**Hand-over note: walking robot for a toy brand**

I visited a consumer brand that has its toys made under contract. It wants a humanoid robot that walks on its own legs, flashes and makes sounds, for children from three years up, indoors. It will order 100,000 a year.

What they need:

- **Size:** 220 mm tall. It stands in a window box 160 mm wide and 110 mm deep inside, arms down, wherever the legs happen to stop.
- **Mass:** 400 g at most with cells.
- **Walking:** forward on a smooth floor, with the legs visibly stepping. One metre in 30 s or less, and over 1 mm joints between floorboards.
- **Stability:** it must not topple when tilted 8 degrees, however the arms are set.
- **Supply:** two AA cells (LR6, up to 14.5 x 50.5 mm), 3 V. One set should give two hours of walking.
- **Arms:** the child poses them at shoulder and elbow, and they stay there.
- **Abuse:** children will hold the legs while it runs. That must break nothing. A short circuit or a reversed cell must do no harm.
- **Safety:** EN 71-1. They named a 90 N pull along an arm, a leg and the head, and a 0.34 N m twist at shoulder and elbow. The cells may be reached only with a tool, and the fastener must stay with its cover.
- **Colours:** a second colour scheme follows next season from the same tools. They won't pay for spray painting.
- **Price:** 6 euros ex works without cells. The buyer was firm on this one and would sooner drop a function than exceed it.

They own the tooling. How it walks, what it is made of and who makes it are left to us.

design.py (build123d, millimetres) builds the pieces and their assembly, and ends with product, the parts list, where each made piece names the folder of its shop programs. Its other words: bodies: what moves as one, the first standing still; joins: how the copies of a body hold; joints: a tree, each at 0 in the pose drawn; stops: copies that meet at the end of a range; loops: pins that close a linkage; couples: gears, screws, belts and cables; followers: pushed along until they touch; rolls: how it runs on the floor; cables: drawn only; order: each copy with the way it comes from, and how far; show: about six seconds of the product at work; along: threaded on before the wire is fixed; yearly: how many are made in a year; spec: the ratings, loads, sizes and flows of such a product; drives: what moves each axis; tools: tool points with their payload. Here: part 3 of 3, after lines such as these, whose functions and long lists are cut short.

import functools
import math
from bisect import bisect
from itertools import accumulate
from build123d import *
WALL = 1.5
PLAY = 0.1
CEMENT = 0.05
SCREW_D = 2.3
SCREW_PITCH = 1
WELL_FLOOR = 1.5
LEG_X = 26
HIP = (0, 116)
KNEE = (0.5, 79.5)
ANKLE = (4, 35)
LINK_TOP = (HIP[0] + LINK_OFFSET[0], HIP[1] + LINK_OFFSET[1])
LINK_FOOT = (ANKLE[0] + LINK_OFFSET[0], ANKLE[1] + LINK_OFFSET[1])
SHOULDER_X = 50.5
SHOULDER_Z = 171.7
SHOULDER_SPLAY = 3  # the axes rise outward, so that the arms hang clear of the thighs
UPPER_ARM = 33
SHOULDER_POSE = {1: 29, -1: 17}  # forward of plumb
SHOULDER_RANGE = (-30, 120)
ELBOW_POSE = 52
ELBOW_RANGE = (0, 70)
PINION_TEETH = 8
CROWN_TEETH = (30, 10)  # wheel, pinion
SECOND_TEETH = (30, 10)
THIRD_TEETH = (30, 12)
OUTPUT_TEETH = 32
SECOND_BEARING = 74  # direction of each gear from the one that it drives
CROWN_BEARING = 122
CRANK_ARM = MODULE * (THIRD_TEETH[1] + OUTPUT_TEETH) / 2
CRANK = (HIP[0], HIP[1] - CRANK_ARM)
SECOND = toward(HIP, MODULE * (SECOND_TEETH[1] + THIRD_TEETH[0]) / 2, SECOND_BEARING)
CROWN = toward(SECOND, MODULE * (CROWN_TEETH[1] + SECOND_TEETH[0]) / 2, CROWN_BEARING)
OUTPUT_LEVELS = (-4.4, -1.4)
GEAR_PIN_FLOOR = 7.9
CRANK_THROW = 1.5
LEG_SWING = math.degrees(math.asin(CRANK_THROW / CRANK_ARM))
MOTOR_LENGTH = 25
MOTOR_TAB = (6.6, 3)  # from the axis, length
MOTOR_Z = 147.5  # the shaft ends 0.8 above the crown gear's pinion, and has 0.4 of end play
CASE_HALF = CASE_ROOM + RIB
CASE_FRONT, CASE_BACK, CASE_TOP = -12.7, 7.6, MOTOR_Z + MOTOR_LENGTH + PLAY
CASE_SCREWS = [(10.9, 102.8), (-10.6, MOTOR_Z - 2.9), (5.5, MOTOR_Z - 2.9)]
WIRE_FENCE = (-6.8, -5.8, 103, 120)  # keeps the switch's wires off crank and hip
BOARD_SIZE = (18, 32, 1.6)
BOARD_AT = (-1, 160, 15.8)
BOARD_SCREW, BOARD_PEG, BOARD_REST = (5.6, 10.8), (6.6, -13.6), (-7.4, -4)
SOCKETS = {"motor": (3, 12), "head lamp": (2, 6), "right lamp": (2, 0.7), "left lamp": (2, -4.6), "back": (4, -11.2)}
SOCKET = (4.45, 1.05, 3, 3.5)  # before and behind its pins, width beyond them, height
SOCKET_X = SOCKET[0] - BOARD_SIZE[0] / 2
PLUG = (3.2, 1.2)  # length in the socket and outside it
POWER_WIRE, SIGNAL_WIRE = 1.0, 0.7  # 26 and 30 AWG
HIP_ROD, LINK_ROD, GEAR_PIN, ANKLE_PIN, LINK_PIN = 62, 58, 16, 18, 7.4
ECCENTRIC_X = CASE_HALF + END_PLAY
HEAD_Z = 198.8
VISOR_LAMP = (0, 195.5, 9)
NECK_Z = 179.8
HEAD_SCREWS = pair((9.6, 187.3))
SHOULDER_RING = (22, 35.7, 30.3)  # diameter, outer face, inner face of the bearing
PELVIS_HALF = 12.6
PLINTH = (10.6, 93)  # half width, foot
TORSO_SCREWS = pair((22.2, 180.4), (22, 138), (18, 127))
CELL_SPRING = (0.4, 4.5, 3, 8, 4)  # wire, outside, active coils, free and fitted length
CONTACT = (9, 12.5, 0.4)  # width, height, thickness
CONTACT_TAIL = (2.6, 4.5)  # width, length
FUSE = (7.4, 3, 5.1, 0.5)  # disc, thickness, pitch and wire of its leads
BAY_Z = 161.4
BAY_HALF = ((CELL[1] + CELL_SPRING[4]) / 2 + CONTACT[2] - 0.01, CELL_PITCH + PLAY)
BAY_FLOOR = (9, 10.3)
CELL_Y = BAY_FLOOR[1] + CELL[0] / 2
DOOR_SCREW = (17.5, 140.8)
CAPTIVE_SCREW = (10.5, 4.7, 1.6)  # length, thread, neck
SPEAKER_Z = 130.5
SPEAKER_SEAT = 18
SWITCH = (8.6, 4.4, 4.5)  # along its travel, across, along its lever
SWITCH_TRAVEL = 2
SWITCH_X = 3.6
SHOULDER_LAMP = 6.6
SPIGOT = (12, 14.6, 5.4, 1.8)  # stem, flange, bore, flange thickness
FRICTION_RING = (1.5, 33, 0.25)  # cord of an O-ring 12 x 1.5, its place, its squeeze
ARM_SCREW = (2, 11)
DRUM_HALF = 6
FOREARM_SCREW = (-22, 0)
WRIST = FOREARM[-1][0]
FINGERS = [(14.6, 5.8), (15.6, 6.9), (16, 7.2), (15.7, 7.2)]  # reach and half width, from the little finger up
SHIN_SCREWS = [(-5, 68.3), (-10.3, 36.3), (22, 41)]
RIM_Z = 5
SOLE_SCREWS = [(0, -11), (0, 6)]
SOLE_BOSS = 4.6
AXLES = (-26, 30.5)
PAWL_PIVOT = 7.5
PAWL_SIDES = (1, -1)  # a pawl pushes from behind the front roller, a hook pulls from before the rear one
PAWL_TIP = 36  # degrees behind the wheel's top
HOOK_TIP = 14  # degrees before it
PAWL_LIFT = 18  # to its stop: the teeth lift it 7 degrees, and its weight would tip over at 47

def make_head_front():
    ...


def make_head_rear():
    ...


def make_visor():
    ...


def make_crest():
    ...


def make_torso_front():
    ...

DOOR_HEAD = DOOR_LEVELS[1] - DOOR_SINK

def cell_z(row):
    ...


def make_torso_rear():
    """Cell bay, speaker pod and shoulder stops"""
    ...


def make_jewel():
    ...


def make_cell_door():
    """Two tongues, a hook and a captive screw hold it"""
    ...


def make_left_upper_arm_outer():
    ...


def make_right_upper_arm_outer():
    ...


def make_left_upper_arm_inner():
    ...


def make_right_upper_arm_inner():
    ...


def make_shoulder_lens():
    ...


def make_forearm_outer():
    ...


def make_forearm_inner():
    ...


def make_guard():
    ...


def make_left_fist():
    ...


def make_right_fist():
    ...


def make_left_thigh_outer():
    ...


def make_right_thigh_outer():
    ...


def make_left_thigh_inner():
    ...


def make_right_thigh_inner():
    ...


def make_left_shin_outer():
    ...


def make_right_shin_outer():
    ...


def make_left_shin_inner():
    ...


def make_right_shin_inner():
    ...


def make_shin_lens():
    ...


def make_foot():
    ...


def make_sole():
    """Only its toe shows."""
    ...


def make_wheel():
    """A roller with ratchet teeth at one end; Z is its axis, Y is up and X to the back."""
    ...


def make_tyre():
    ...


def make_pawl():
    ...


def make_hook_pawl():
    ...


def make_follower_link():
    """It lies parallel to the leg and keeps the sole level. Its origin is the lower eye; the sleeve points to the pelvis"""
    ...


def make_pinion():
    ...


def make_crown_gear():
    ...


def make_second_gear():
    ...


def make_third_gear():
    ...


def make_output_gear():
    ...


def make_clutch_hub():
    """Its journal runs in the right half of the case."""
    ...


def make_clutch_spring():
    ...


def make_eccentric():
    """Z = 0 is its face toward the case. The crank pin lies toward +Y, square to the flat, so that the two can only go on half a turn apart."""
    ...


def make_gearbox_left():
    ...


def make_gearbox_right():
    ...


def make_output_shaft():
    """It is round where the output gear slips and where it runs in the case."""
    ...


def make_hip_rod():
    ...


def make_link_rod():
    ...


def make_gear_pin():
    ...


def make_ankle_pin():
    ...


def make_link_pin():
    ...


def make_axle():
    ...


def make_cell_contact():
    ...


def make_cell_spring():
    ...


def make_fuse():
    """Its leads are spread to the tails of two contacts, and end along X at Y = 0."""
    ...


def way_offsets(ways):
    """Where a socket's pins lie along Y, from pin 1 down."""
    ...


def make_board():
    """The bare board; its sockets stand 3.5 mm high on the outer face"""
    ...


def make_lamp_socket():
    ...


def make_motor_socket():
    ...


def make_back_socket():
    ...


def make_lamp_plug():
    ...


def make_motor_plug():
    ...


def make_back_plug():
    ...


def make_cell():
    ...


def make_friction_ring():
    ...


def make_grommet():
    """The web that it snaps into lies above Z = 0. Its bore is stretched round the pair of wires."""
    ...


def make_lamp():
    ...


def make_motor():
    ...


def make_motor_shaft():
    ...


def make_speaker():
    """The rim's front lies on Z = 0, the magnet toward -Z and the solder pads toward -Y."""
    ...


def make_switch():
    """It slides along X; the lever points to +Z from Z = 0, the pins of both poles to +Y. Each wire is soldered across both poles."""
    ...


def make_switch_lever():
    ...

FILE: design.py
def tapping_screw(length, thread=None, neck=None):
    r = SCREW_D / 2
    shank = [(r, thread - length), (neck / 2, thread - length), (neck / 2, 0)] if neck else [(r, 0)]
    with BuildPart() as screw:
        with BuildSketch(Plane.XZ):
            Polygon((0, -length), (0.25, -length), (r, (1 if neck else 1.84) - length), *shank, (2.2, 0), (2.2, 1.1), (1.45, 1.9), (0, 1.9), align=None)
        revolve(axis=Axis.Z)
        with Locations((0, 0, 1.9)), PolarLocations(0, 2, angular_range=180):
            Box(2.2, 0.5, 2, mode=Mode.SUBTRACT)
    return screw.part


def make_door_screw():
    return tapping_screw(*CAPTIVE_SCREW)


def make_screw():
    return tapping_screw(8)


def make_case_screw():
    return tapping_screw(16)


# Places

FRONT = Location(Plane.XZ)
SIDE = Location(Plane.YZ)
OVER = Rot(180, 0, 0)
SIDES = {1: "left", -1: "right"}
MOTOR_AT = Location(Plane((0, CROWN[0], MOTOR_Z), (0, 1, 0), (0, 0, -1)))
BOARD_PLACE = SIDE * Pos(*BOARD_AT)
SWITCH_AT = Location(Plane((SWITCH_X, 0, PLINTH[1] + WALL + 0.03), (0, 1, 0), (0, 0, -1)))
SPEAKER_AT = Location(Plane((0, SPEAKER_SEAT - CEMENT, SPEAKER_Z), (0, 0, -1), (0, 1, 0)))
HEAD_LAMP_AT = FRONT * Pos(*VISOR_LAMP[:2], VISOR_LAMP[2] - 1)


def meshed(angle, bearing, teeth, other):
    """The angle at which a gear meshes with one that stands at the given angle."""
    return bearing + 180 + (180 - (angle - bearing) * teeth) / other


THIRD_ANGLE = meshed(0, 90, OUTPUT_TEETH, THIRD_TEETH[1])
SECOND_ANGLE = meshed(THIRD_ANGLE, SECOND_BEARING, THIRD_TEETH[0], SECOND_TEETH[1])
CROWN_ANGLE = meshed(SECOND_ANGLE, CROWN_BEARING, SECOND_TEETH[0], CROWN_TEETH[1])
PINION_ANGLE = 270 + (180 + (90 - CROWN_ANGLE) * CROWN_TEETH[0]) / PINION_TEETH


def leg(side):
    return Pos(side * LEG_X, 0, 0) * SIDE


def foot(side):
    return Pos(side * LEG_X, 0, RIM_Z)


def upper_arm(side):
    return Pos(side * SHOULDER_X, 0, SHOULDER_Z) * Rot(0, -side * SHOULDER_SPLAY, 0) * SIDE * Rot(0, 0, -SHOULDER_POSE[side])


def on_spigot(side, x):
    """A place on the shoulder's axis, with Z outward."""
    return upper_arm(side) * Pos(0, 0, side * (x - SHOULDER_X)) * outward(side)


def follower(side):
    lean = math.degrees(math.atan2(ANKLE[0] - HIP[0], HIP[1] - ANKLE[1]))
    return leg(side) * Pos(*LINK_FOOT) * Rot(0, 0, lean) * Rot(0, 90 + side * 90, 0)


def on_board(name):
    return BOARD_PLACE * Pos(SOCKET_X, SOCKETS[name][1], BOARD_SIZE[2])


def forearm(side):
    return upper_arm(side) * Pos(0, -UPPER_ARM) * Rot(0, 0, 90 - ELBOW_POSE)


def outward(side):
    """Turns a piece that both limbs share so that its +Z points away from the body."""
    return Location() if side > 0 else OVER


def shoulder_lamp(side):
    return upper_arm(side) * Rot(0, -90, 0) * Pos(0, 0, SHOULDER_LAMP - 1) * Rot(0, 0, 90)


def screwed(frame, point, face, floor=WELL_FLOOR):
    """A screw in a well of the half that lies toward face * Z."""
    return frame * Pos(*point, face * floor) * outward(face)


def in_bay(x, row, way):
    """A place on a cell's axis, with Z toward way * x."""
    return Location(Plane((x, CELL_Y, cell_z(row)), (0, 0, -way), (way, 0, 0)))


def spot(place, *point):
    return [round(v, 3) for v in (place * Pos(*point)).position]


BAY_END = BAY_HALF[0] - CONTACT[2]
WHEELS = [(side, y) for side in SIDES for y in AXLES]
RATCHET_ANGLE = {AXLES[0]: 0, AXLES[1]: PAWL_TIP + HOOK_TIP}  # a tooth stands at each pawl
SPIGOT_END = SHOULDER_RING[2] - PLAY - SPIGOT[3]
TAIL_Y = BAY_FLOOR[1] - CONTACT_TAIL[1] + 0.8
FUSE_AT = Location(Plane((FUSE[3] / 2 + 0.01 - BAY_END, TAIL_Y, BAY_Z), (0, 0, 1), (0, 1, 0)))
LAMPS = ("left lamp", "right lamp", "head lamp")

if __name__ == "__main__":
    lamp, screw, shoulder_lens, guard, shin_lens = make_lamp(), make_screw(), make_shoulder_lens(), make_guard(), make_shin_lens()
    forearm_outer, forearm_inner, foot_upper, sole, link = make_forearm_outer(), make_forearm_inner(), make_foot(), make_sole(), make_follower_link()
    wheel, tyre, front_pawl, hook_pawl, axle, eccentric = make_wheel(), make_tyre(), make_pawl(), make_hook_pawl(), make_axle(), make_eccentric()
    cell, cell_contact, cell_spring, friction_ring = make_cell(), make_cell_contact(), make_cell_spring(), make_friction_ring()
    gear_pin, ankle_pin, link_pin, case_screw, grommet = make_gear_pin(), make_ankle_pin(), make_link_pin(), make_case_screw(), make_grommet()
    lamp_socket, lamp_plug, on_floor = make_lamp_socket(), make_lamp_plug(), Pos(0, BAY_FLOOR[1] - CELL_Y, 0)
    assembly = Compound(children=[
        FRONT * make_torso_rear(),  # Torso rear-1
        FRONT * make_torso_front(),  # Torso front-1
        FRONT * make_jewel(),  # Jewel-1
        FRONT * make_cell_door(),  # Cell door-1
        FRONT * make_head_front(),  # Head front-1
        FRONT * make_head_rear(),  # Head rear-1
        FRONT * make_visor(),  # Visor-1
        FRONT * make_crest(),  # Crest-1
        upper_arm(1) * make_left_upper_arm_outer(),  # Left upper arm outer-1
        upper_arm(1) * make_left_upper_arm_inner(),  # Left upper arm inner-1
        upper_arm(-1) * make_right_upper_arm_outer(),  # Right upper arm outer-1
        upper_arm(-1) * make_right_upper_arm_inner(),  # Right upper arm inner-1
        *[upper_arm(side) * Rot(0, -90, 0) * shoulder_lens for side in SIDES],  # Shoulder lens
        *[on_spigot(side, FRICTION_RING[1]) * friction_ring for side in SIDES],  # Friction ring
        *[on_spigot(side, SPIGOT_END) * grommet for side in SIDES],  # Grommet
        *[forearm(side) * outward(side) * forearm_outer for side in SIDES],  # Forearm outer
        *[forearm(side) * outward(side) * forearm_inner for side in SIDES],  # Forearm inner
        *[forearm(side) * outward(side) * guard for side in SIDES],  # Guard
        forearm(1) * Pos(-WRIST - PLAY, 0, 0) * Rot(0, -90, 0) * make_left_fist(),  # Left fist-1
        forearm(-1) * Pos(-WRIST - PLAY, 0, 0) * Rot(0, -90, 0) * make_right_fist(),  # Right fist-1
        leg(1) * make_left_thigh_outer(),  # Left thigh outer-1
        leg(1) * make_left_thigh_inner(),  # Left thigh inner-1
        leg(-1) * make_right_thigh_outer(),  # Right thigh outer-1
        leg(-1) * make_right_thigh_inner(),  # Right thigh inner-1
        leg(1) * make_left_shin_outer(),  # Left shin outer-1
        leg(1) * make_left_shin_inner(),  # Left shin inner-1
        leg(-1) * make_right_shin_outer(),  # Right shin outer-1
        leg(-1) * make_right_shin_inner(),  # Right shin inner-1
        *[leg(side) * shin_lens for side in SIDES],  # Shin lens
        *[follower(side) * link for side in SIDES],  # Follower link
        *[leg(side) * Pos(*ANKLE) * outward(side) * ankle_pin for side in SIDES],  # Ankle pin
        *[leg(side) * Pos(*LINK_FOOT) * outward(side) * link_pin for side in SIDES],  # Link pin
        *[foot(side) * foot_upper for side in SIDES],  # Foot
        *[foot(side) * sole for side in SIDES],  # Sole
        *[leg(side) * Pos(y, RIM_Z) * Rot(0, 0, RATCHET_ANGLE[y]) * wheel for side, y in WHEELS],  # Wheel
        *[leg(side) * Pos(y, RIM_Z) * tyre for side, y in WHEELS],  # Tyre
        *[leg(side) * Pos(y, RIM_Z) * axle for side, y in WHEELS],  # Axle
        *[leg(side) * Pos(AXLES[0], RIM_Z) * front_pawl for side in SIDES],  # Pawl
        *[leg(side) * Pos(AXLES[1], RIM_Z) * hook_pawl for side in SIDES],  # Hook pawl
        SIDE * make_gearbox_left(),  # Gearbox left-1
        SIDE * make_gearbox_right(),  # Gearbox right-1
        MOTOR_AT * make_motor(),  # Motor-1
        MOTOR_AT * make_motor_shaft(),  # Motor shaft-1
        MOTOR_AT * Rot(0, 0, PINION_ANGLE) * make_pinion(),  # Pinion-1
        SIDE * Pos(*CROWN) * Rot(0, 0, CROWN_ANGLE) * make_crown_gear(),  # Crown gear-1
        SIDE * Pos(*SECOND) * Rot(0, 0, SECOND_ANGLE) * make_second_gear(),  # Second gear-1
        SIDE * Pos(*HIP) * Rot(0, 0, THIRD_ANGLE) * make_third_gear(),  # Third gear-1
        SIDE * Pos(*CRANK) * make_output_gear(),  # Output gear-1
        SIDE * Pos(*CRANK) * make_clutch_hub(),  # Clutch hub-1
        SIDE * Pos(*CRANK, OUTPUT_LEVELS[1]) * make_clutch_spring(),  # Clutch spring-1
        SIDE * Pos(*CRANK) * make_output_shaft(),  # Output shaft-1
        *[SIDE * Pos(*CRANK, side * ECCENTRIC_X) * outward(side) * eccentric for side in SIDES],  # Eccentric
        *[SIDE * Pos(*centre, GEAR_PIN / 2 - GEAR_PIN_FLOOR) * gear_pin for centre in (CROWN, SECOND)],  # Gear pin
        SIDE * Pos(*HIP) * make_hip_rod(),  # Hip rod-1
        SIDE * Pos(*LINK_TOP) * make_link_rod(),  # Link rod-1
        BOARD_PLACE * make_board(),  # Board-1
        *[on_board(name) * lamp_socket for name in LAMPS],  # Lamp socket
        on_board("motor") * make_motor_socket(),  # Motor socket-1
        on_board("back") * make_back_socket(),  # Back socket-1
        *[on_board(name) * lamp_plug for name in LAMPS],  # Lamp plug
        on_board("motor") * make_motor_plug(),  # Motor plug-1
        on_board("back") * make_back_plug(),  # Back plug-1
        SPEAKER_AT * make_speaker(),  # Speaker-1
        SWITCH_AT * make_switch(),  # Switch-1
        SWITCH_AT * make_switch_lever(),  # Switch lever-1
        *[place * lamp for place in (shoulder_lamp(1), shoulder_lamp(-1), HEAD_LAMP_AT)],  # Lamp
        *[on_floor * in_bay(x, row, 1) * cell_contact for x in (BAY_END, -BAY_HALF[0]) for row in (1, -1)],  # Cell contact
        FUSE_AT * make_fuse(),  # Fuse-1
        *[in_bay(-row * BAY_END, row, row) * cell_spring for row in (1, -1)],  # Cell spring
        *[in_bay(row * (CELL_SPRING[4] - BAY_END - 0.01), row, row) * cell for row in (1, -1)],  # Cell
        *[screwed(FRONT, p, -1) * screw for p in TORSO_SCREWS + HEAD_SCREWS],  # Screw
        screwed(FRONT, DOOR_SCREW, -1, DOOR_HEAD) * make_door_screw(),  # Door screw-1
        *[screwed(upper_arm(side), ARM_SCREW, -side) * screw for side in SIDES],  # Screw
        *[screwed(forearm(side), FOREARM_SCREW, side) * screw for side in SIDES],  # Screw
        *[screwed(forearm(side), (0, 0), -side, DRUM_HALF + WELL_FLOOR) * screw for side in SIDES],  # Screw
        *[screwed(leg(side), p, -side) * screw for side in SIDES for p in (KNEE, *SHIN_SCREWS)],  # Screw
        *[screwed(foot(side), p, -1, WELL_FLOOR - SOLE_BOSS) * screw for side in SIDES for p in SOLE_SCREWS],  # Screw
        *[screwed(SIDE, p, -1, CASE_HALF) * case_screw for p in CASE_SCREWS],  # Case screw
        screwed(BOARD_PLACE, BOARD_SCREW, 1, BOARD_SIZE[2]) * screw,  # Screw
    ])


# The product

WHITE, BLUE, TINT, GREY = "#f4f4f6 plastic", "#0d47a8 plastic", "#0b57d8 plastic", "#2e2e30 plastic"
SHELLS = ["Torso rear", "Torso front", "Cell door", "Head front", "Head rear", "Forearm outer", "Forearm inner", "Guard", "Foot", "Sole",
          *[f"{hand} {limb} {half}" for hand in ("Left", "Right") for limb in ("upper arm", "thigh", "shin") for half in ("outer", "inner")]]
MADE = [(SHELLS, "ABS", WHITE), (["Crest"], "ABS", BLUE), (["Left fist", "Right fist"], "ABS", GREY),
        (["Gearbox left", "Gearbox right"], "acetal (POM)", "black plastic"),
        (["Visor", "Jewel", "Shoulder lens", "Shin lens"], "PC", TINT),
        (["Pinion", "Crown gear", "Second gear", "Third gear", "Output gear", "Eccentric", "Follower link", "Wheel", "Pawl", "Hook pawl"],
         "acetal (POM)", "white plastic"),
        (["Clutch hub"], "PA6", "white plastic"),
        (["Tyre"], "rubber NR", "#14707c rubber"),
        (["Output shaft", "Hip rod", "Link rod", "Gear pin", "Ankle pin", "Link pin", "Axle"], "bolt steel 23MnB4", "steel"),
        (["Clutch spring"], "spring steel", "steel"), (["Cell spring"], "spring steel", "nickel"),
        (["Cell contact"], "stainless spring steel 301", "nickel"), (["Board"], "FR4", "green")]
MOTOR_NAME = "small brushed DC motor 130, 3 V, shaft 2 x 9.5 with a knurled end, 8500 rpm idle, 7000 rpm at 0.8 mN m and 0.4 A"
SWITCH_NAME = "slide switch DPDT, 1 A with its two poles in parallel, 8.6 x 4.4, 2 mm travel, lever 4, right angle"
RATIOS = [-OUTPUT_TEETH / THIRD_TEETH[1], -THIRD_TEETH[0] / SECOND_TEETH[1], -SECOND_TEETH[0] / CROWN_TEETH[1], CROWN_TEETH[0] / PINION_TEETH]
STRIDE = 4 * (HIP[1] - ANKLE[1]) * CRANK_THROW / CRANK_ARM  # for one turn of the crank; ratchets and play leave 33 to 36 mm of it
X, BACK, AHEAD, UP, DOWN = [1, 0, 0], [0, 1, 0], [0, -1, 0], [0, 0, 1], [0, 0, -1]


def copies(name, *numbers):
    return [f"{name}-{n}" for n in numbers]


def screws(first, count=1):
    return copies("Screw", *range(first, first + count))


def put(what, way=None, travel=40):
    return {"put": [what] if isinstance(what, str) else what, **({"from": way, "travel": travel} if way else {})}


def hinge(name, on, moves, at, **more):
    return {"name": name, "type": "hinge", "on": on, "moves": moves, "at": at, "axis": X, **more}


def way_of(place, *direction):
    return [round(v, 6) for v in (place * Pos(*direction)).position - place.position]


# The clutch is listed shut: under an overload the output gear lifts 0.8 mm against its spring and slips on the shaft
bodies = {"torso": [], "motor": ["Motor shaft-1", "Pinion-1"], "crown gear": ["Crown gear-1"], "second gear": ["Second gear-1"],
          "third gear": ["Third gear-1"],
          "crank": ["Output shaft-1", "Output gear-1", "Clutch hub-1", "Clutch spring-1", "Eccentric-1", "Eccentric-2"],
          "switch": ["Switch lever-1"]}
joints = [hinge("crank", "torso", "crank", [0, *CRANK]), hinge("third gear", "torso", "third gear", [0, *HIP]),
          hinge("second gear", "torso", "second gear", [0, *SECOND]),
          hinge("crown gear", "torso", "crown gear", [0, *CROWN]), {**hinge("motor", "torso", "motor", [0, CROWN[0], MOTOR_Z]), "axis": UP},
          {"name": "switch", "type": "slide", "on": "torso", "moves": "switch", "at": spot(SWITCH_AT, 0, 0, 0), "axis": AHEAD,
           "range": [0, SWITCH_TRAVEL]}]
sockets_fitted, plugs_fitted = ([*copies(f"Lamp {part}", 1, 2, 3), f"Motor {part}-1", f"Back {part}-1"] for part in ("socket", "plug"))
joins = [["Jewel-1", "Torso front-1", "glue"], ["Visor-1", "Head front-1", "glue"], ["Crest-1", "Head front-1", "glue"],
         ["Speaker-1", "Torso rear-1", "glue"],
         ["Lamp-3", "Visor-1", "glue"], ["Pinion-1", "Motor shaft-1", "press"],
         *[[part, "Output shaft-1", "press"] for part in ("Clutch hub-1", "Eccentric-1", "Eccentric-2")],
         *[[part, "Gearbox right-1", "press"] for part in ("Gear pin-1", "Gear pin-2", "Hip rod-1", "Link rod-1")],
         *[[part, "Torso rear-1", "snap"] for part in copies("Cell contact", 1, 2, 3, 4)],
         ["Cell spring-1", "Cell contact-3", "solder"], ["Cell spring-2", "Cell contact-2", "solder"],
         *[["Fuse-1", part, "solder"] for part in copies("Cell contact", 3, 4)],
         *[[part, "Board-1", "solder"] for part in sockets_fitted], *[[*mated, "press"] for mated in zip(plugs_fitted, sockets_fitted)]]
loops, followers, stops, rolling, limbs = [], [], [], [], []

for n, (side, hand) in enumerate(SIDES.items(), 1):
    Hand, out, inward = hand.title(), [side, 0, 0], [-side, 0, 0]
    arm_axis, arm_out, arm_in = (way_of(upper_arm(side), 0, 0, z) for z in (-1, side, -side))
    arm_outer, arm_inner, thigh_out, thigh_in, shin_out, shin_in = (f"{Hand} {limb} {half}-1" for limb in ("upper arm", "thigh", "shin")
                                                                    for half in ("outer", "inner"))
    arm_screw, forearm_screw, elbow_screw, leg_screws, sole_screws = screws(8 + n), screws(10 + n), screws(12 + n), screws(11 + 4 * n, 4), screws(21 + 2 * n, 2)
    wheels = (2 * n - 1, 2 * n)
    bodies |= {f"{hand} upper arm": [arm_outer, arm_inner, f"Shoulder lens-{n}", f"Lamp-{n}", f"Friction ring-{n}", f"Grommet-{n}", *arm_screw],
               f"{hand} forearm": [f"Forearm outer-{n}", f"Forearm inner-{n}", f"Guard-{n}", f"{Hand} fist-1", *forearm_screw, *elbow_screw],
               f"{hand} leg": [thigh_out, thigh_in, shin_out, shin_in, f"Shin lens-{n}", f"Ankle pin-{n}", *leg_screws],
               f"{hand} link": [f"Follower link-{n}"],
               f"{hand} foot": [f"Foot-{n}", f"Sole-{n}", f"Link pin-{n}", *copies("Axle", *wheels), *sole_screws]}
    joints += [hinge(f"{hand} shoulder", "torso", f"{hand} upper arm", spot(upper_arm(side), 0, 0, 0), axis=arm_axis,
                     range=[end - SHOULDER_POSE[side] for end in SHOULDER_RANGE], holds_by=[f"Friction ring-{n}", "Torso front-1"]),
               hinge(f"{hand} elbow", f"{hand} upper arm", f"{hand} forearm", spot(forearm(side), 0, 0, 0), axis=arm_axis,
                     range=[end - ELBOW_POSE for end in ELBOW_RANGE], holds_by=[f"Forearm inner-{n}", arm_inner]),
               hinge(f"{hand} hip", "torso", f"{hand} leg", spot(leg(side), *HIP), range=[-round(LEG_SWING, 1) - 0.1, round(LEG_SWING, 1) + 0.1]),
               hinge(f"{hand} ankle", f"{hand} leg", f"{hand} foot", spot(leg(side), *ANKLE),
                     range=[-round(LEG_SWING, 1) - 0.1, round(LEG_SWING, 1) + 0.1]),
               hinge(f"{hand} link", "torso", f"{hand} link", spot(leg(side), *LINK_TOP))]
    loops += [{"type": "slot", "between": [f"{hand} leg", "crank"], "at": [side * (PELVIS_HALF + 2.5), CRANK[0], CRANK[1] + side * CRANK_THROW],
               "axis": X, "along": UP},
              {"between": [f"{hand} link", f"{hand} foot"], "at": spot(leg(side), *LINK_FOOT), "axis": X}]
    stops += [*[{"joint": f"{hand} shoulder", "at": end - SHOULDER_POSE[side], "between": [arm_inner, "Torso rear-1"]} for end in SHOULDER_RANGE],
              *[{"joint": f"{hand} elbow", "at": end - ELBOW_POSE, "between": [f"Forearm outer-{n}", arm_outer]} for end in ELBOW_RANGE]]
    # The tyres are stretched on
    joins += [[f"Grommet-{n}", arm_inner, "snap"], [f"Lamp-{n}", f"Shoulder lens-{n}", "glue"], [f"Guard-{n}", f"Forearm outer-{n}", "glue"],
              [f"Shin lens-{n}", shin_in, "glue"], [f"Link pin-{n}", f"Foot-{n}", "press"], [f"Ankle pin-{n}", shin_in, "press"],
              [thigh_in, shin_in, "glue"], [thigh_out, shin_out, "glue"]]
    rollers = []
    pawls = [f"Pawl-{n}", f"Hook pawl-{n}"]
    for k, y, way, end, piece in zip(wheels, AXLES, PAWL_SIDES, ("front", "rear"), pawls):
        roller, catch = f"{hand} {end} wheel", f"{hand} {end} pawl"
        bodies |= {roller: [f"Wheel-{k}", f"Tyre-{k}"], catch: [piece]}
        joints += [hinge(roller, f"{hand} foot", roller, spot(leg(side), y, RIM_Z)),
                   hinge(catch, f"{hand} foot", catch, spot(leg(side), y + way * PAWL_PIVOT, RIM_Z), range=sorted([-PAWL_LIFT * way, way]))]
        stops.append({"joint": catch, "at": -PAWL_LIFT * way, "between": [piece, f"Foot-{n}"]})
        followers.append({"joint": catch, "between": [piece, f"Wheel-{k}"], "toward": way})
        joins.append([f"Tyre-{k}", f"Wheel-{k}", "press"])
        rolling.append([roller, f"Tyre-{k}"])
        rollers.append({"group": roller, "steps": [put(f"Wheel-{k}"), put(f"Tyre-{k}", [-1, 0, 0], 30), put(f"Axle-{k}", X)]})
    limbs += [*rollers,
              {"group": f"{hand} foot", "steps": [put(f"Sole-{n}"), *[put("@" + r["group"], UP, 15) for r in rollers], put(pawls, UP, 15),
                                                  put(f"Foot-{n}", UP, 20), put(sole_screws, DOWN, 20),
                                                  put(f"Follower link-{n}", UP, 20), put(f"Link pin-{n}", out, 15)]},
              {"group": f"{hand} leg", "steps": [put(shin_in), put(thigh_in, out), put(f"Shin lens-{n}", out), put(f"Ankle pin-{n}", out),
                                                 put(f"@{hand} foot", out, 60), put(thigh_out, out), put(shin_out, out), put(leg_screws, inward)]},
              {"group": f"{hand} lens", "steps": [put(f"Shoulder lens-{n}"), put(f"Lamp-{n}", way_of(upper_arm(side), 1, 0, 0), 12)]},
              {"group": f"{hand} upper arm", "steps": [put(arm_inner), put(f"Friction ring-{n}", arm_in, 12), put(f"Grommet-{n}", arm_in, 10),
                                                       put(f"@{hand} lens", arm_out, 25), put(arm_outer, arm_out, 25), put(arm_screw, arm_in, 30)]},
              {"group": f"{hand} arm", "steps": [put(f"Forearm outer-{n}"), put(f"{Hand} fist-1", arm_in, 25), put(f"@{hand} upper arm", arm_in),
                                                 put(f"Forearm inner-{n}", arm_in, 25),
                                                 put(elbow_screw, arm_in, 20), put(forearm_screw, arm_out, 25), put(f"Guard-{n}", arm_out, 20)]}]

# Each leg finds the hip rod first, then the link rod, then its crank pin. Leads are soldered on the bench and plugged in before the chest closes.
# A shoulder lamp's pair is threaded through its grommet before it is soldered. The switch follows the drive, as its wires pass in front of the hip.
# The friction rings are stretched over the spigots' flanges
order = [*limbs,
         {"group": "motor", "steps": [put(["Motor-1", "Motor shaft-1"]), put("Pinion-1", DOWN, 10)]},
         {"group": "clutch", "steps": [put("Output shaft-1"), *[put(part, [-1, 0, 0], 25) for part in ("Clutch spring-1", "Output gear-1", "Clutch hub-1")]]},
         {"group": "board", "steps": [put("Board-1"), put(sockets_fitted, X, 5)]},
         {"group": "drive", "steps": [put("Gearbox right-1"), put(["Gear pin-1", "Gear pin-2", "Hip rod-1", "Link rod-1"], X, 45),
                                      put("@clutch", X, 30), put("Third gear-1", X), put("Crown gear-1", X, 20), put("Second gear-1", X, 20),
                                      put("@motor", X, 25), put("Gearbox left-1", X), put(copies("Case screw", 1, 2, 3), [-1, 0, 0], 20),
                                      put("Eccentric-1", X, 15), put("Eccentric-2", [-1, 0, 0], 15),
                                      put("@board", X, 10), put(screws(27), X, 12), put("@left leg", X), put("@right leg", [-1, 0, 0])]},
         {"group": "visor", "steps": [put("Visor-1"), put("Lamp-3", BACK, 12)]},
         {"group": "head", "steps": [put("Head front-1"), put("@visor", BACK, 25), put("Head rear-1", BACK, 15), put(screws(7, 2), BACK, 25),
                                     put("Crest-1", UP, 20)]},
         {"group": "link contact", "steps": [put("Cell contact-3"), put("Cell spring-1", X, 8)]},
         {"group": "minus contact", "steps": [put("Cell contact-2"), put("Cell spring-2", [-1, 0, 0], 8)]},
         put("Torso rear-1"), put("@link contact", BACK, 25), put("@minus contact", BACK, 25), put(copies("Cell contact", 1, 4), BACK, 25),
         put("Fuse-1", AHEAD, 15), put("Speaker-1", AHEAD, 25), put("@drive", AHEAD, 70), put(["Switch-1", "Switch lever-1"], AHEAD),
         put("@head", AHEAD), put("@left arm", AHEAD), put("@right arm", AHEAD), put(plugs_fitted, AHEAD, 10),
         put("Torso front-1", AHEAD, 90), put("Jewel-1", AHEAD, 10), put(screws(1, 6), BACK),
         put(["Cell-1", "Cell-2"], BACK, 25), {"put": ["Cell door-1"], "path": [[0, 0, -2.5], [0, 15, 0]]},
         {**put("Door screw-1", BACK, 14), "lead": SCREW_PITCH, "at": spot(FRONT, *DOOR_SCREW, -DOOR_HEAD)}]  # it cuts its way through the door's keeper


def wire(d, colour, *stops):
    """Stops are (point, direction), with the body first where it isn't the torso."""
    return {"d": d, "finish": f"{colour} plastic",
            "through": [[stop[0] if len(stop) > 2 else "torso", list(stop[-2]), list(stop[-1])] for stop in stops]}


def from_plug(name, pin):
    """A wire leaves the back of its plug, forward."""
    return spot(on_board(name), -SOCKET[0] - PLUG[1], way_offsets(SOCKETS[name][0])[pin - 1], SOCKET[3] / 2), AHEAD


def turned_back(name, pin, way, radius=3.1):
    """From its plug, a wire makes a half turn toward the left (1) or the right (-1)."""
    (x, y, z), _ = start = from_plug(name, pin)
    return [start, ((x + way * radius, y - radius, z), (way, 0, 0)), ((x + 2 * way * radius, y, z), BACK)]


def lamp_wires(pin, colour):
    """One lead of each lamp. A grommet in each spigot grips the pair; a loop in the chest takes the arm's twist and lets the arm be lifted out."""
    apart, gripped, lead = (size * (3 - 2 * pin) for size in (0.6, 0.35, 1.25))
    (x, y, z), _ = start = from_plug("right lamp", pin)
    lead_ins = {1: turned_back("left lamp", pin, 1, 2.4),
                -1: [start, ((x - 5, y - 5.5, z), (-1, 0, 0)), ((-14, y - 5.5, z), (-1, 0, 0)), ((-LOOP_X, y, z), BACK)]}
    wires = []
    for side, hand in SIDES.items():
        arm, out, x = f"{hand} upper arm", way_of(upper_arm(side), 0, 0, side), side * LOOP_X
        loop = [((x, -3, lead_ins[side][-1][0][2] + 0.5), (0, 1, 0.3)), ((x, 1.5 - apart, SHOULDER_Z - 7), UP)]
        spigot = [(arm, spot(on_spigot(side, at), 0, side * gripped, 0), out) for at in (SPIGOT_END - 1.6, SHOULDER_RING[1])]
        wires.append(wire(SIGNAL_WIRE, colour, *lead_ins[side], *loop, *spigot,
                          (arm, spot(upper_arm(side), 4.6 - SHOULDER_LAMP, lead, -side * 0.25), out)))
    neck = [((13.6, -3 - apart, CASE_TOP - 1), UP), ((9.5, -2 - apart, LOFT_Z), (-1, 0.2, 0)), ((5, -1 - apart, LOFT_Z), (-1, 0.2, 0)),
            ((1.2, -apart, NECK_Z), UP)]
    slack = [((lead, 9, HEAD_Z - 4), (0, 0.2, 1)), ((lead, 4.5, HEAD_Z + 1), AHEAD)]
    return [*wires, wire(SIGNAL_WIRE, colour, *turned_back("head lamp", pin, -1, 2.6), *neck, *slack, (spot(HEAD_LAMP_AT, lead, 0, -4), AHEAD))]


def speaker_wire(pin):
    pad = spot(SPEAKER_AT, 1.3 * (2 * pin - 7), -CHASE_X, -3.7)
    return wire(SIGNAL_WIRE, "white", *turned_back("back", pin, -1, 2.4), ((CHASE_X + 2, 3, pad[2] + 6), (-0.2, 0.7, -0.7)), (pad, BACK))


LOFT_Z = CASE_TOP + 2.6  # wires cross over the motor at this height
CHASE_X = (CASE_HALF + PELVIS_HALF - WALL) / 2  # and run down between gearbox and pelvis
CHASE_Y = (WIRE_FENCE[0] - 0.7, WIRE_FENCE[0] - 1.9)
LOOP_X = 22.6
TAB_Z = MOTOR_Z + MOTOR_LENGTH + 2.3
PIN_X, PIN_Z = SWITCH_X + SWITCH[1] / 2 + 2.8, PLINTH[1] + WALL + SWITCH[2] / 2

# Supply: two AA cells in series, 3 V, 0.5 A walking and 0.8 A at the peaks of the sound; the clutch slips before the motor stalls.
# A resettable fuse is the link between the two cells, so that every short of the supply runs through it. Ribs keep a reversed cell off its contact.
# The slide switch breaks the plus lead with two poles of 0.5 A in parallel, and is the only stop. Plugs and sockets bear 1 A a contact.
# Back plug: the supply on two 26 AWG wires, and the 8 ohm speaker from the voice chip's output transistor on two 30 AWG wires.
# Motor plug: 0.4 A from the board's MOSFET, on two 26 AWG wires.
# Lamp plugs: three red LEDs of 6 mA from two outputs of the chip, on 30 AWG pairs through neck and shoulder spigots. No sensor, encoder or brake.
cables = [
    wire(POWER_WIRE, "red", ((BAY_END, TAIL_Y, cell_z(1)), (-1, 0, 0)), ((21.5, 6, 163), DOWN), ((21.5, 4.5, 147), DOWN),
         ((15, -1, 141), (-0.6, -0.6, -0.5)), ((CHASE_X, CHASE_Y[0], 124), DOWN),
         ((CHASE_X, CHASE_Y[0], 102), DOWN), ((PIN_X, 0, PIN_Z + 0.2), (-0.4, 1, -0.2))),
    wire(POWER_WIRE, "red", from_plug("back", 2), ((15.5, -15, 148), (-1, 0, -0.6)), ((CHASE_X + 1, -11.5, 139), DOWN),
         ((CHASE_X, CHASE_Y[1], 124), DOWN), ((CHASE_X, CHASE_Y[1], 102), DOWN), ((PIN_X, -2.3, PIN_Z), (-0.3, 1, 0))),
    wire(POWER_WIRE, "black", *turned_back("back", 1, 1), ((24.5, 1, 151.5), BACK), ((BAY_END, TAIL_Y, cell_z(-1)), (0.6, 0.7, 0.3))),
    wire(POWER_WIRE, "red", *turned_back("motor", 1, -1)[:2], ((9, -10.5, TAB_Z), (-1, 0.5, 0)), ((1, CROWN[0] - MOTOR_TAB[0], TAB_Z), (-1, 0, 0))),
    wire(POWER_WIRE, "black", *turned_back("motor", 3, -1), ((11, -2, TAB_Z - 1), (0, 1, 0.3)), ((6.5, CROWN[0] + MOTOR_TAB[0], TAB_Z), (-1, 0, 0)),
         ((1, CROWN[0] + MOTOR_TAB[0], TAB_Z), (-1, 0, 0))),
    *lamp_wires(1, "blue"), *lamp_wires(2, "yellow"), speaker_wire(3), speaker_wire(4),
]

product = {
    "name": "XS-6000, walking toy with light and sound",
    "yearly": 100000,

    "pieces": {
        **{name: {"folder": name.lower().replace(" ", "_"), "material": material, "finish": finish} for names, material, finish in MADE
           for name in names},
        "Motor": {"bought": MOTOR_NAME, "material": "steel", "finish": "zinc steel", "grams": 16.6},
        "Motor shaft": {"bought": MOTOR_NAME, "material": "steel", "finish": "steel", "grams": 0.27},
        "Speaker": {"bought": "toy speaker with film cone, 28 mm, 8 ohm, 0.5 W", "material": "zinc steel", "finish": "zinc steel", "grams": 5.5},
        "Switch": {"bought": SWITCH_NAME, "material": "zinc steel", "finish": "zinc steel", "grams": 0.37},
        "Switch lever": {"bought": SWITCH_NAME, "material": "pom", "finish": "white plastic", "grams": 0.04},
        "Lamp": {"bought": "LED 3", "finish": "red"},
        "Friction ring": {"bought": "ORING 12x1.5"},
        "Grommet": {"bought": "rubber wire grommet for a 3 mm hole, bore 1, 1 mm panel", "material": "rubber", "finish": "black rubber", "grams": 0.03},
        "Fuse": {"bought": "resettable PTC fuse, radial leads, 0.9 A hold, 16 V", "material": "epoxy", "finish": "yellow plastic", "grams": 0.3},
        **{f"{name} {part}": {"bought": f"{kind}, 1.25 mm pitch, {ways} ways, 1 A", "material": "PA6", "finish": "#e8e2cf plastic", "grams": 0.03 * ways}
           for name, ways in (("Lamp", 2), ("Motor", 3), ("Back", 4))
           for part, kind in (("socket", "keyed right-angle board socket"), ("plug", "keyed crimp plug"))},
        "Cell": {"bought": "CELL AA", "grams": 23},
        "Screw": {"bought": "TAPPING 2.3x8"},
        "Case screw": {"bought": "TAPPING 2.3x16"},
        "Door screw": {"bought": "captive pan-head tapping screw 2.3 x 10.5, cross recess, neck 1.6, thread 4.7 long", "material": "steel",
                       "finish": "zinc steel", "grams": 0.4,
                       "threads": [{"male": True, "d": SCREW_D, "pitch": -SCREW_PITCH, "from": [0, 0, CAPTIVE_SCREW[1] - CAPTIVE_SCREW[0]],
                                    "to": [0, 0, -CAPTIVE_SCREW[0]]}]},
    },
    "bodies": bodies,
    "joins": joins,
    "joints": joints,
    "stops": stops,
    "loops": loops,
    "couples": [{"follows": follows, "drive": drive, "ratio": ratio, "between": between} for ratio, (follows, drive, between) in zip(RATIOS, (
        ("third gear", "crank", ["Third gear-1", "Output gear-1"]), ("second gear", "third gear", ["Second gear-1", "Third gear-1"]),
        ("crown gear", "second gear", ["Crown gear-1", "Second gear-1"]), ("motor", "crown gear", ["Pinion-1", "Crown gear-1"])))],
    "followers": followers,
    # No wheel is driven, and they don't all roll at once: the pawls lock the foot that swings back while the other rolls ahead
    "rolls": {"along": AHEAD, "wheels": rolling},
    # 0.8 mN m at 7000 rpm through 90 to 1 at 65%; the clutch caps the peak
    "drives": [{"joint": "crank", "by": ["Motor-1", "Motor shaft-1"], "rated": 0.047, "peak": 0.075, "speed": 467}],
    "tools": [{"on": f"{hand.title()} fist-1", "at": spot(forearm(side), -WRIST - FINGERS[2][0], 0, 0), "payload_kg": 0}
              for side, hand in SIDES.items()],  # closed fists carry nothing
    "cables": cables,
    "order": order,
    "show": [{"move": {"switch": SWITCH_TRAVEL}, "seconds": 0.3}, {"light": True, "seconds": 0.3},
             {"move": {"crank": 1080, "roll": round(3 * STRIDE)}, "seconds": 2.6, "steady": True},
             {"move": {"left shoulder": 80, "right shoulder": -35, "left elbow": -45, "right elbow": 15}, "seconds": 1},
             {"move": {"crank": 1800, "roll": round(5 * STRIDE)}, "seconds": 1.7, "steady": True},
             {"move": {"left shoulder": 0, "right shoulder": 85, "left elbow": 0, "right elbow": -40}, "seconds": 1}],
    "spec": {"size": [None, None, 220], "grams": 286, "volts": 3,
             # The pull and the twist that toys are tested with (EN 71-1). An arm that is pulled by its fist straightens, so that pull stands at the elbow
             "loads": [{"on": "Left upper arm outer-1", "newtons": 90, "way": way_of(upper_arm(1), 0, -1, 0), "at": spot(forearm(1), 0, 0, 0)},
                       {"on": "Foot-1", "newtons": 90, "way": DOWN}, {"on": "Head front-1", "newtons": 90, "way": UP},
                       *[{"joint": joint, "newton_metres": 0.34} for joint in ("left shoulder", "left elbow")]]},
}
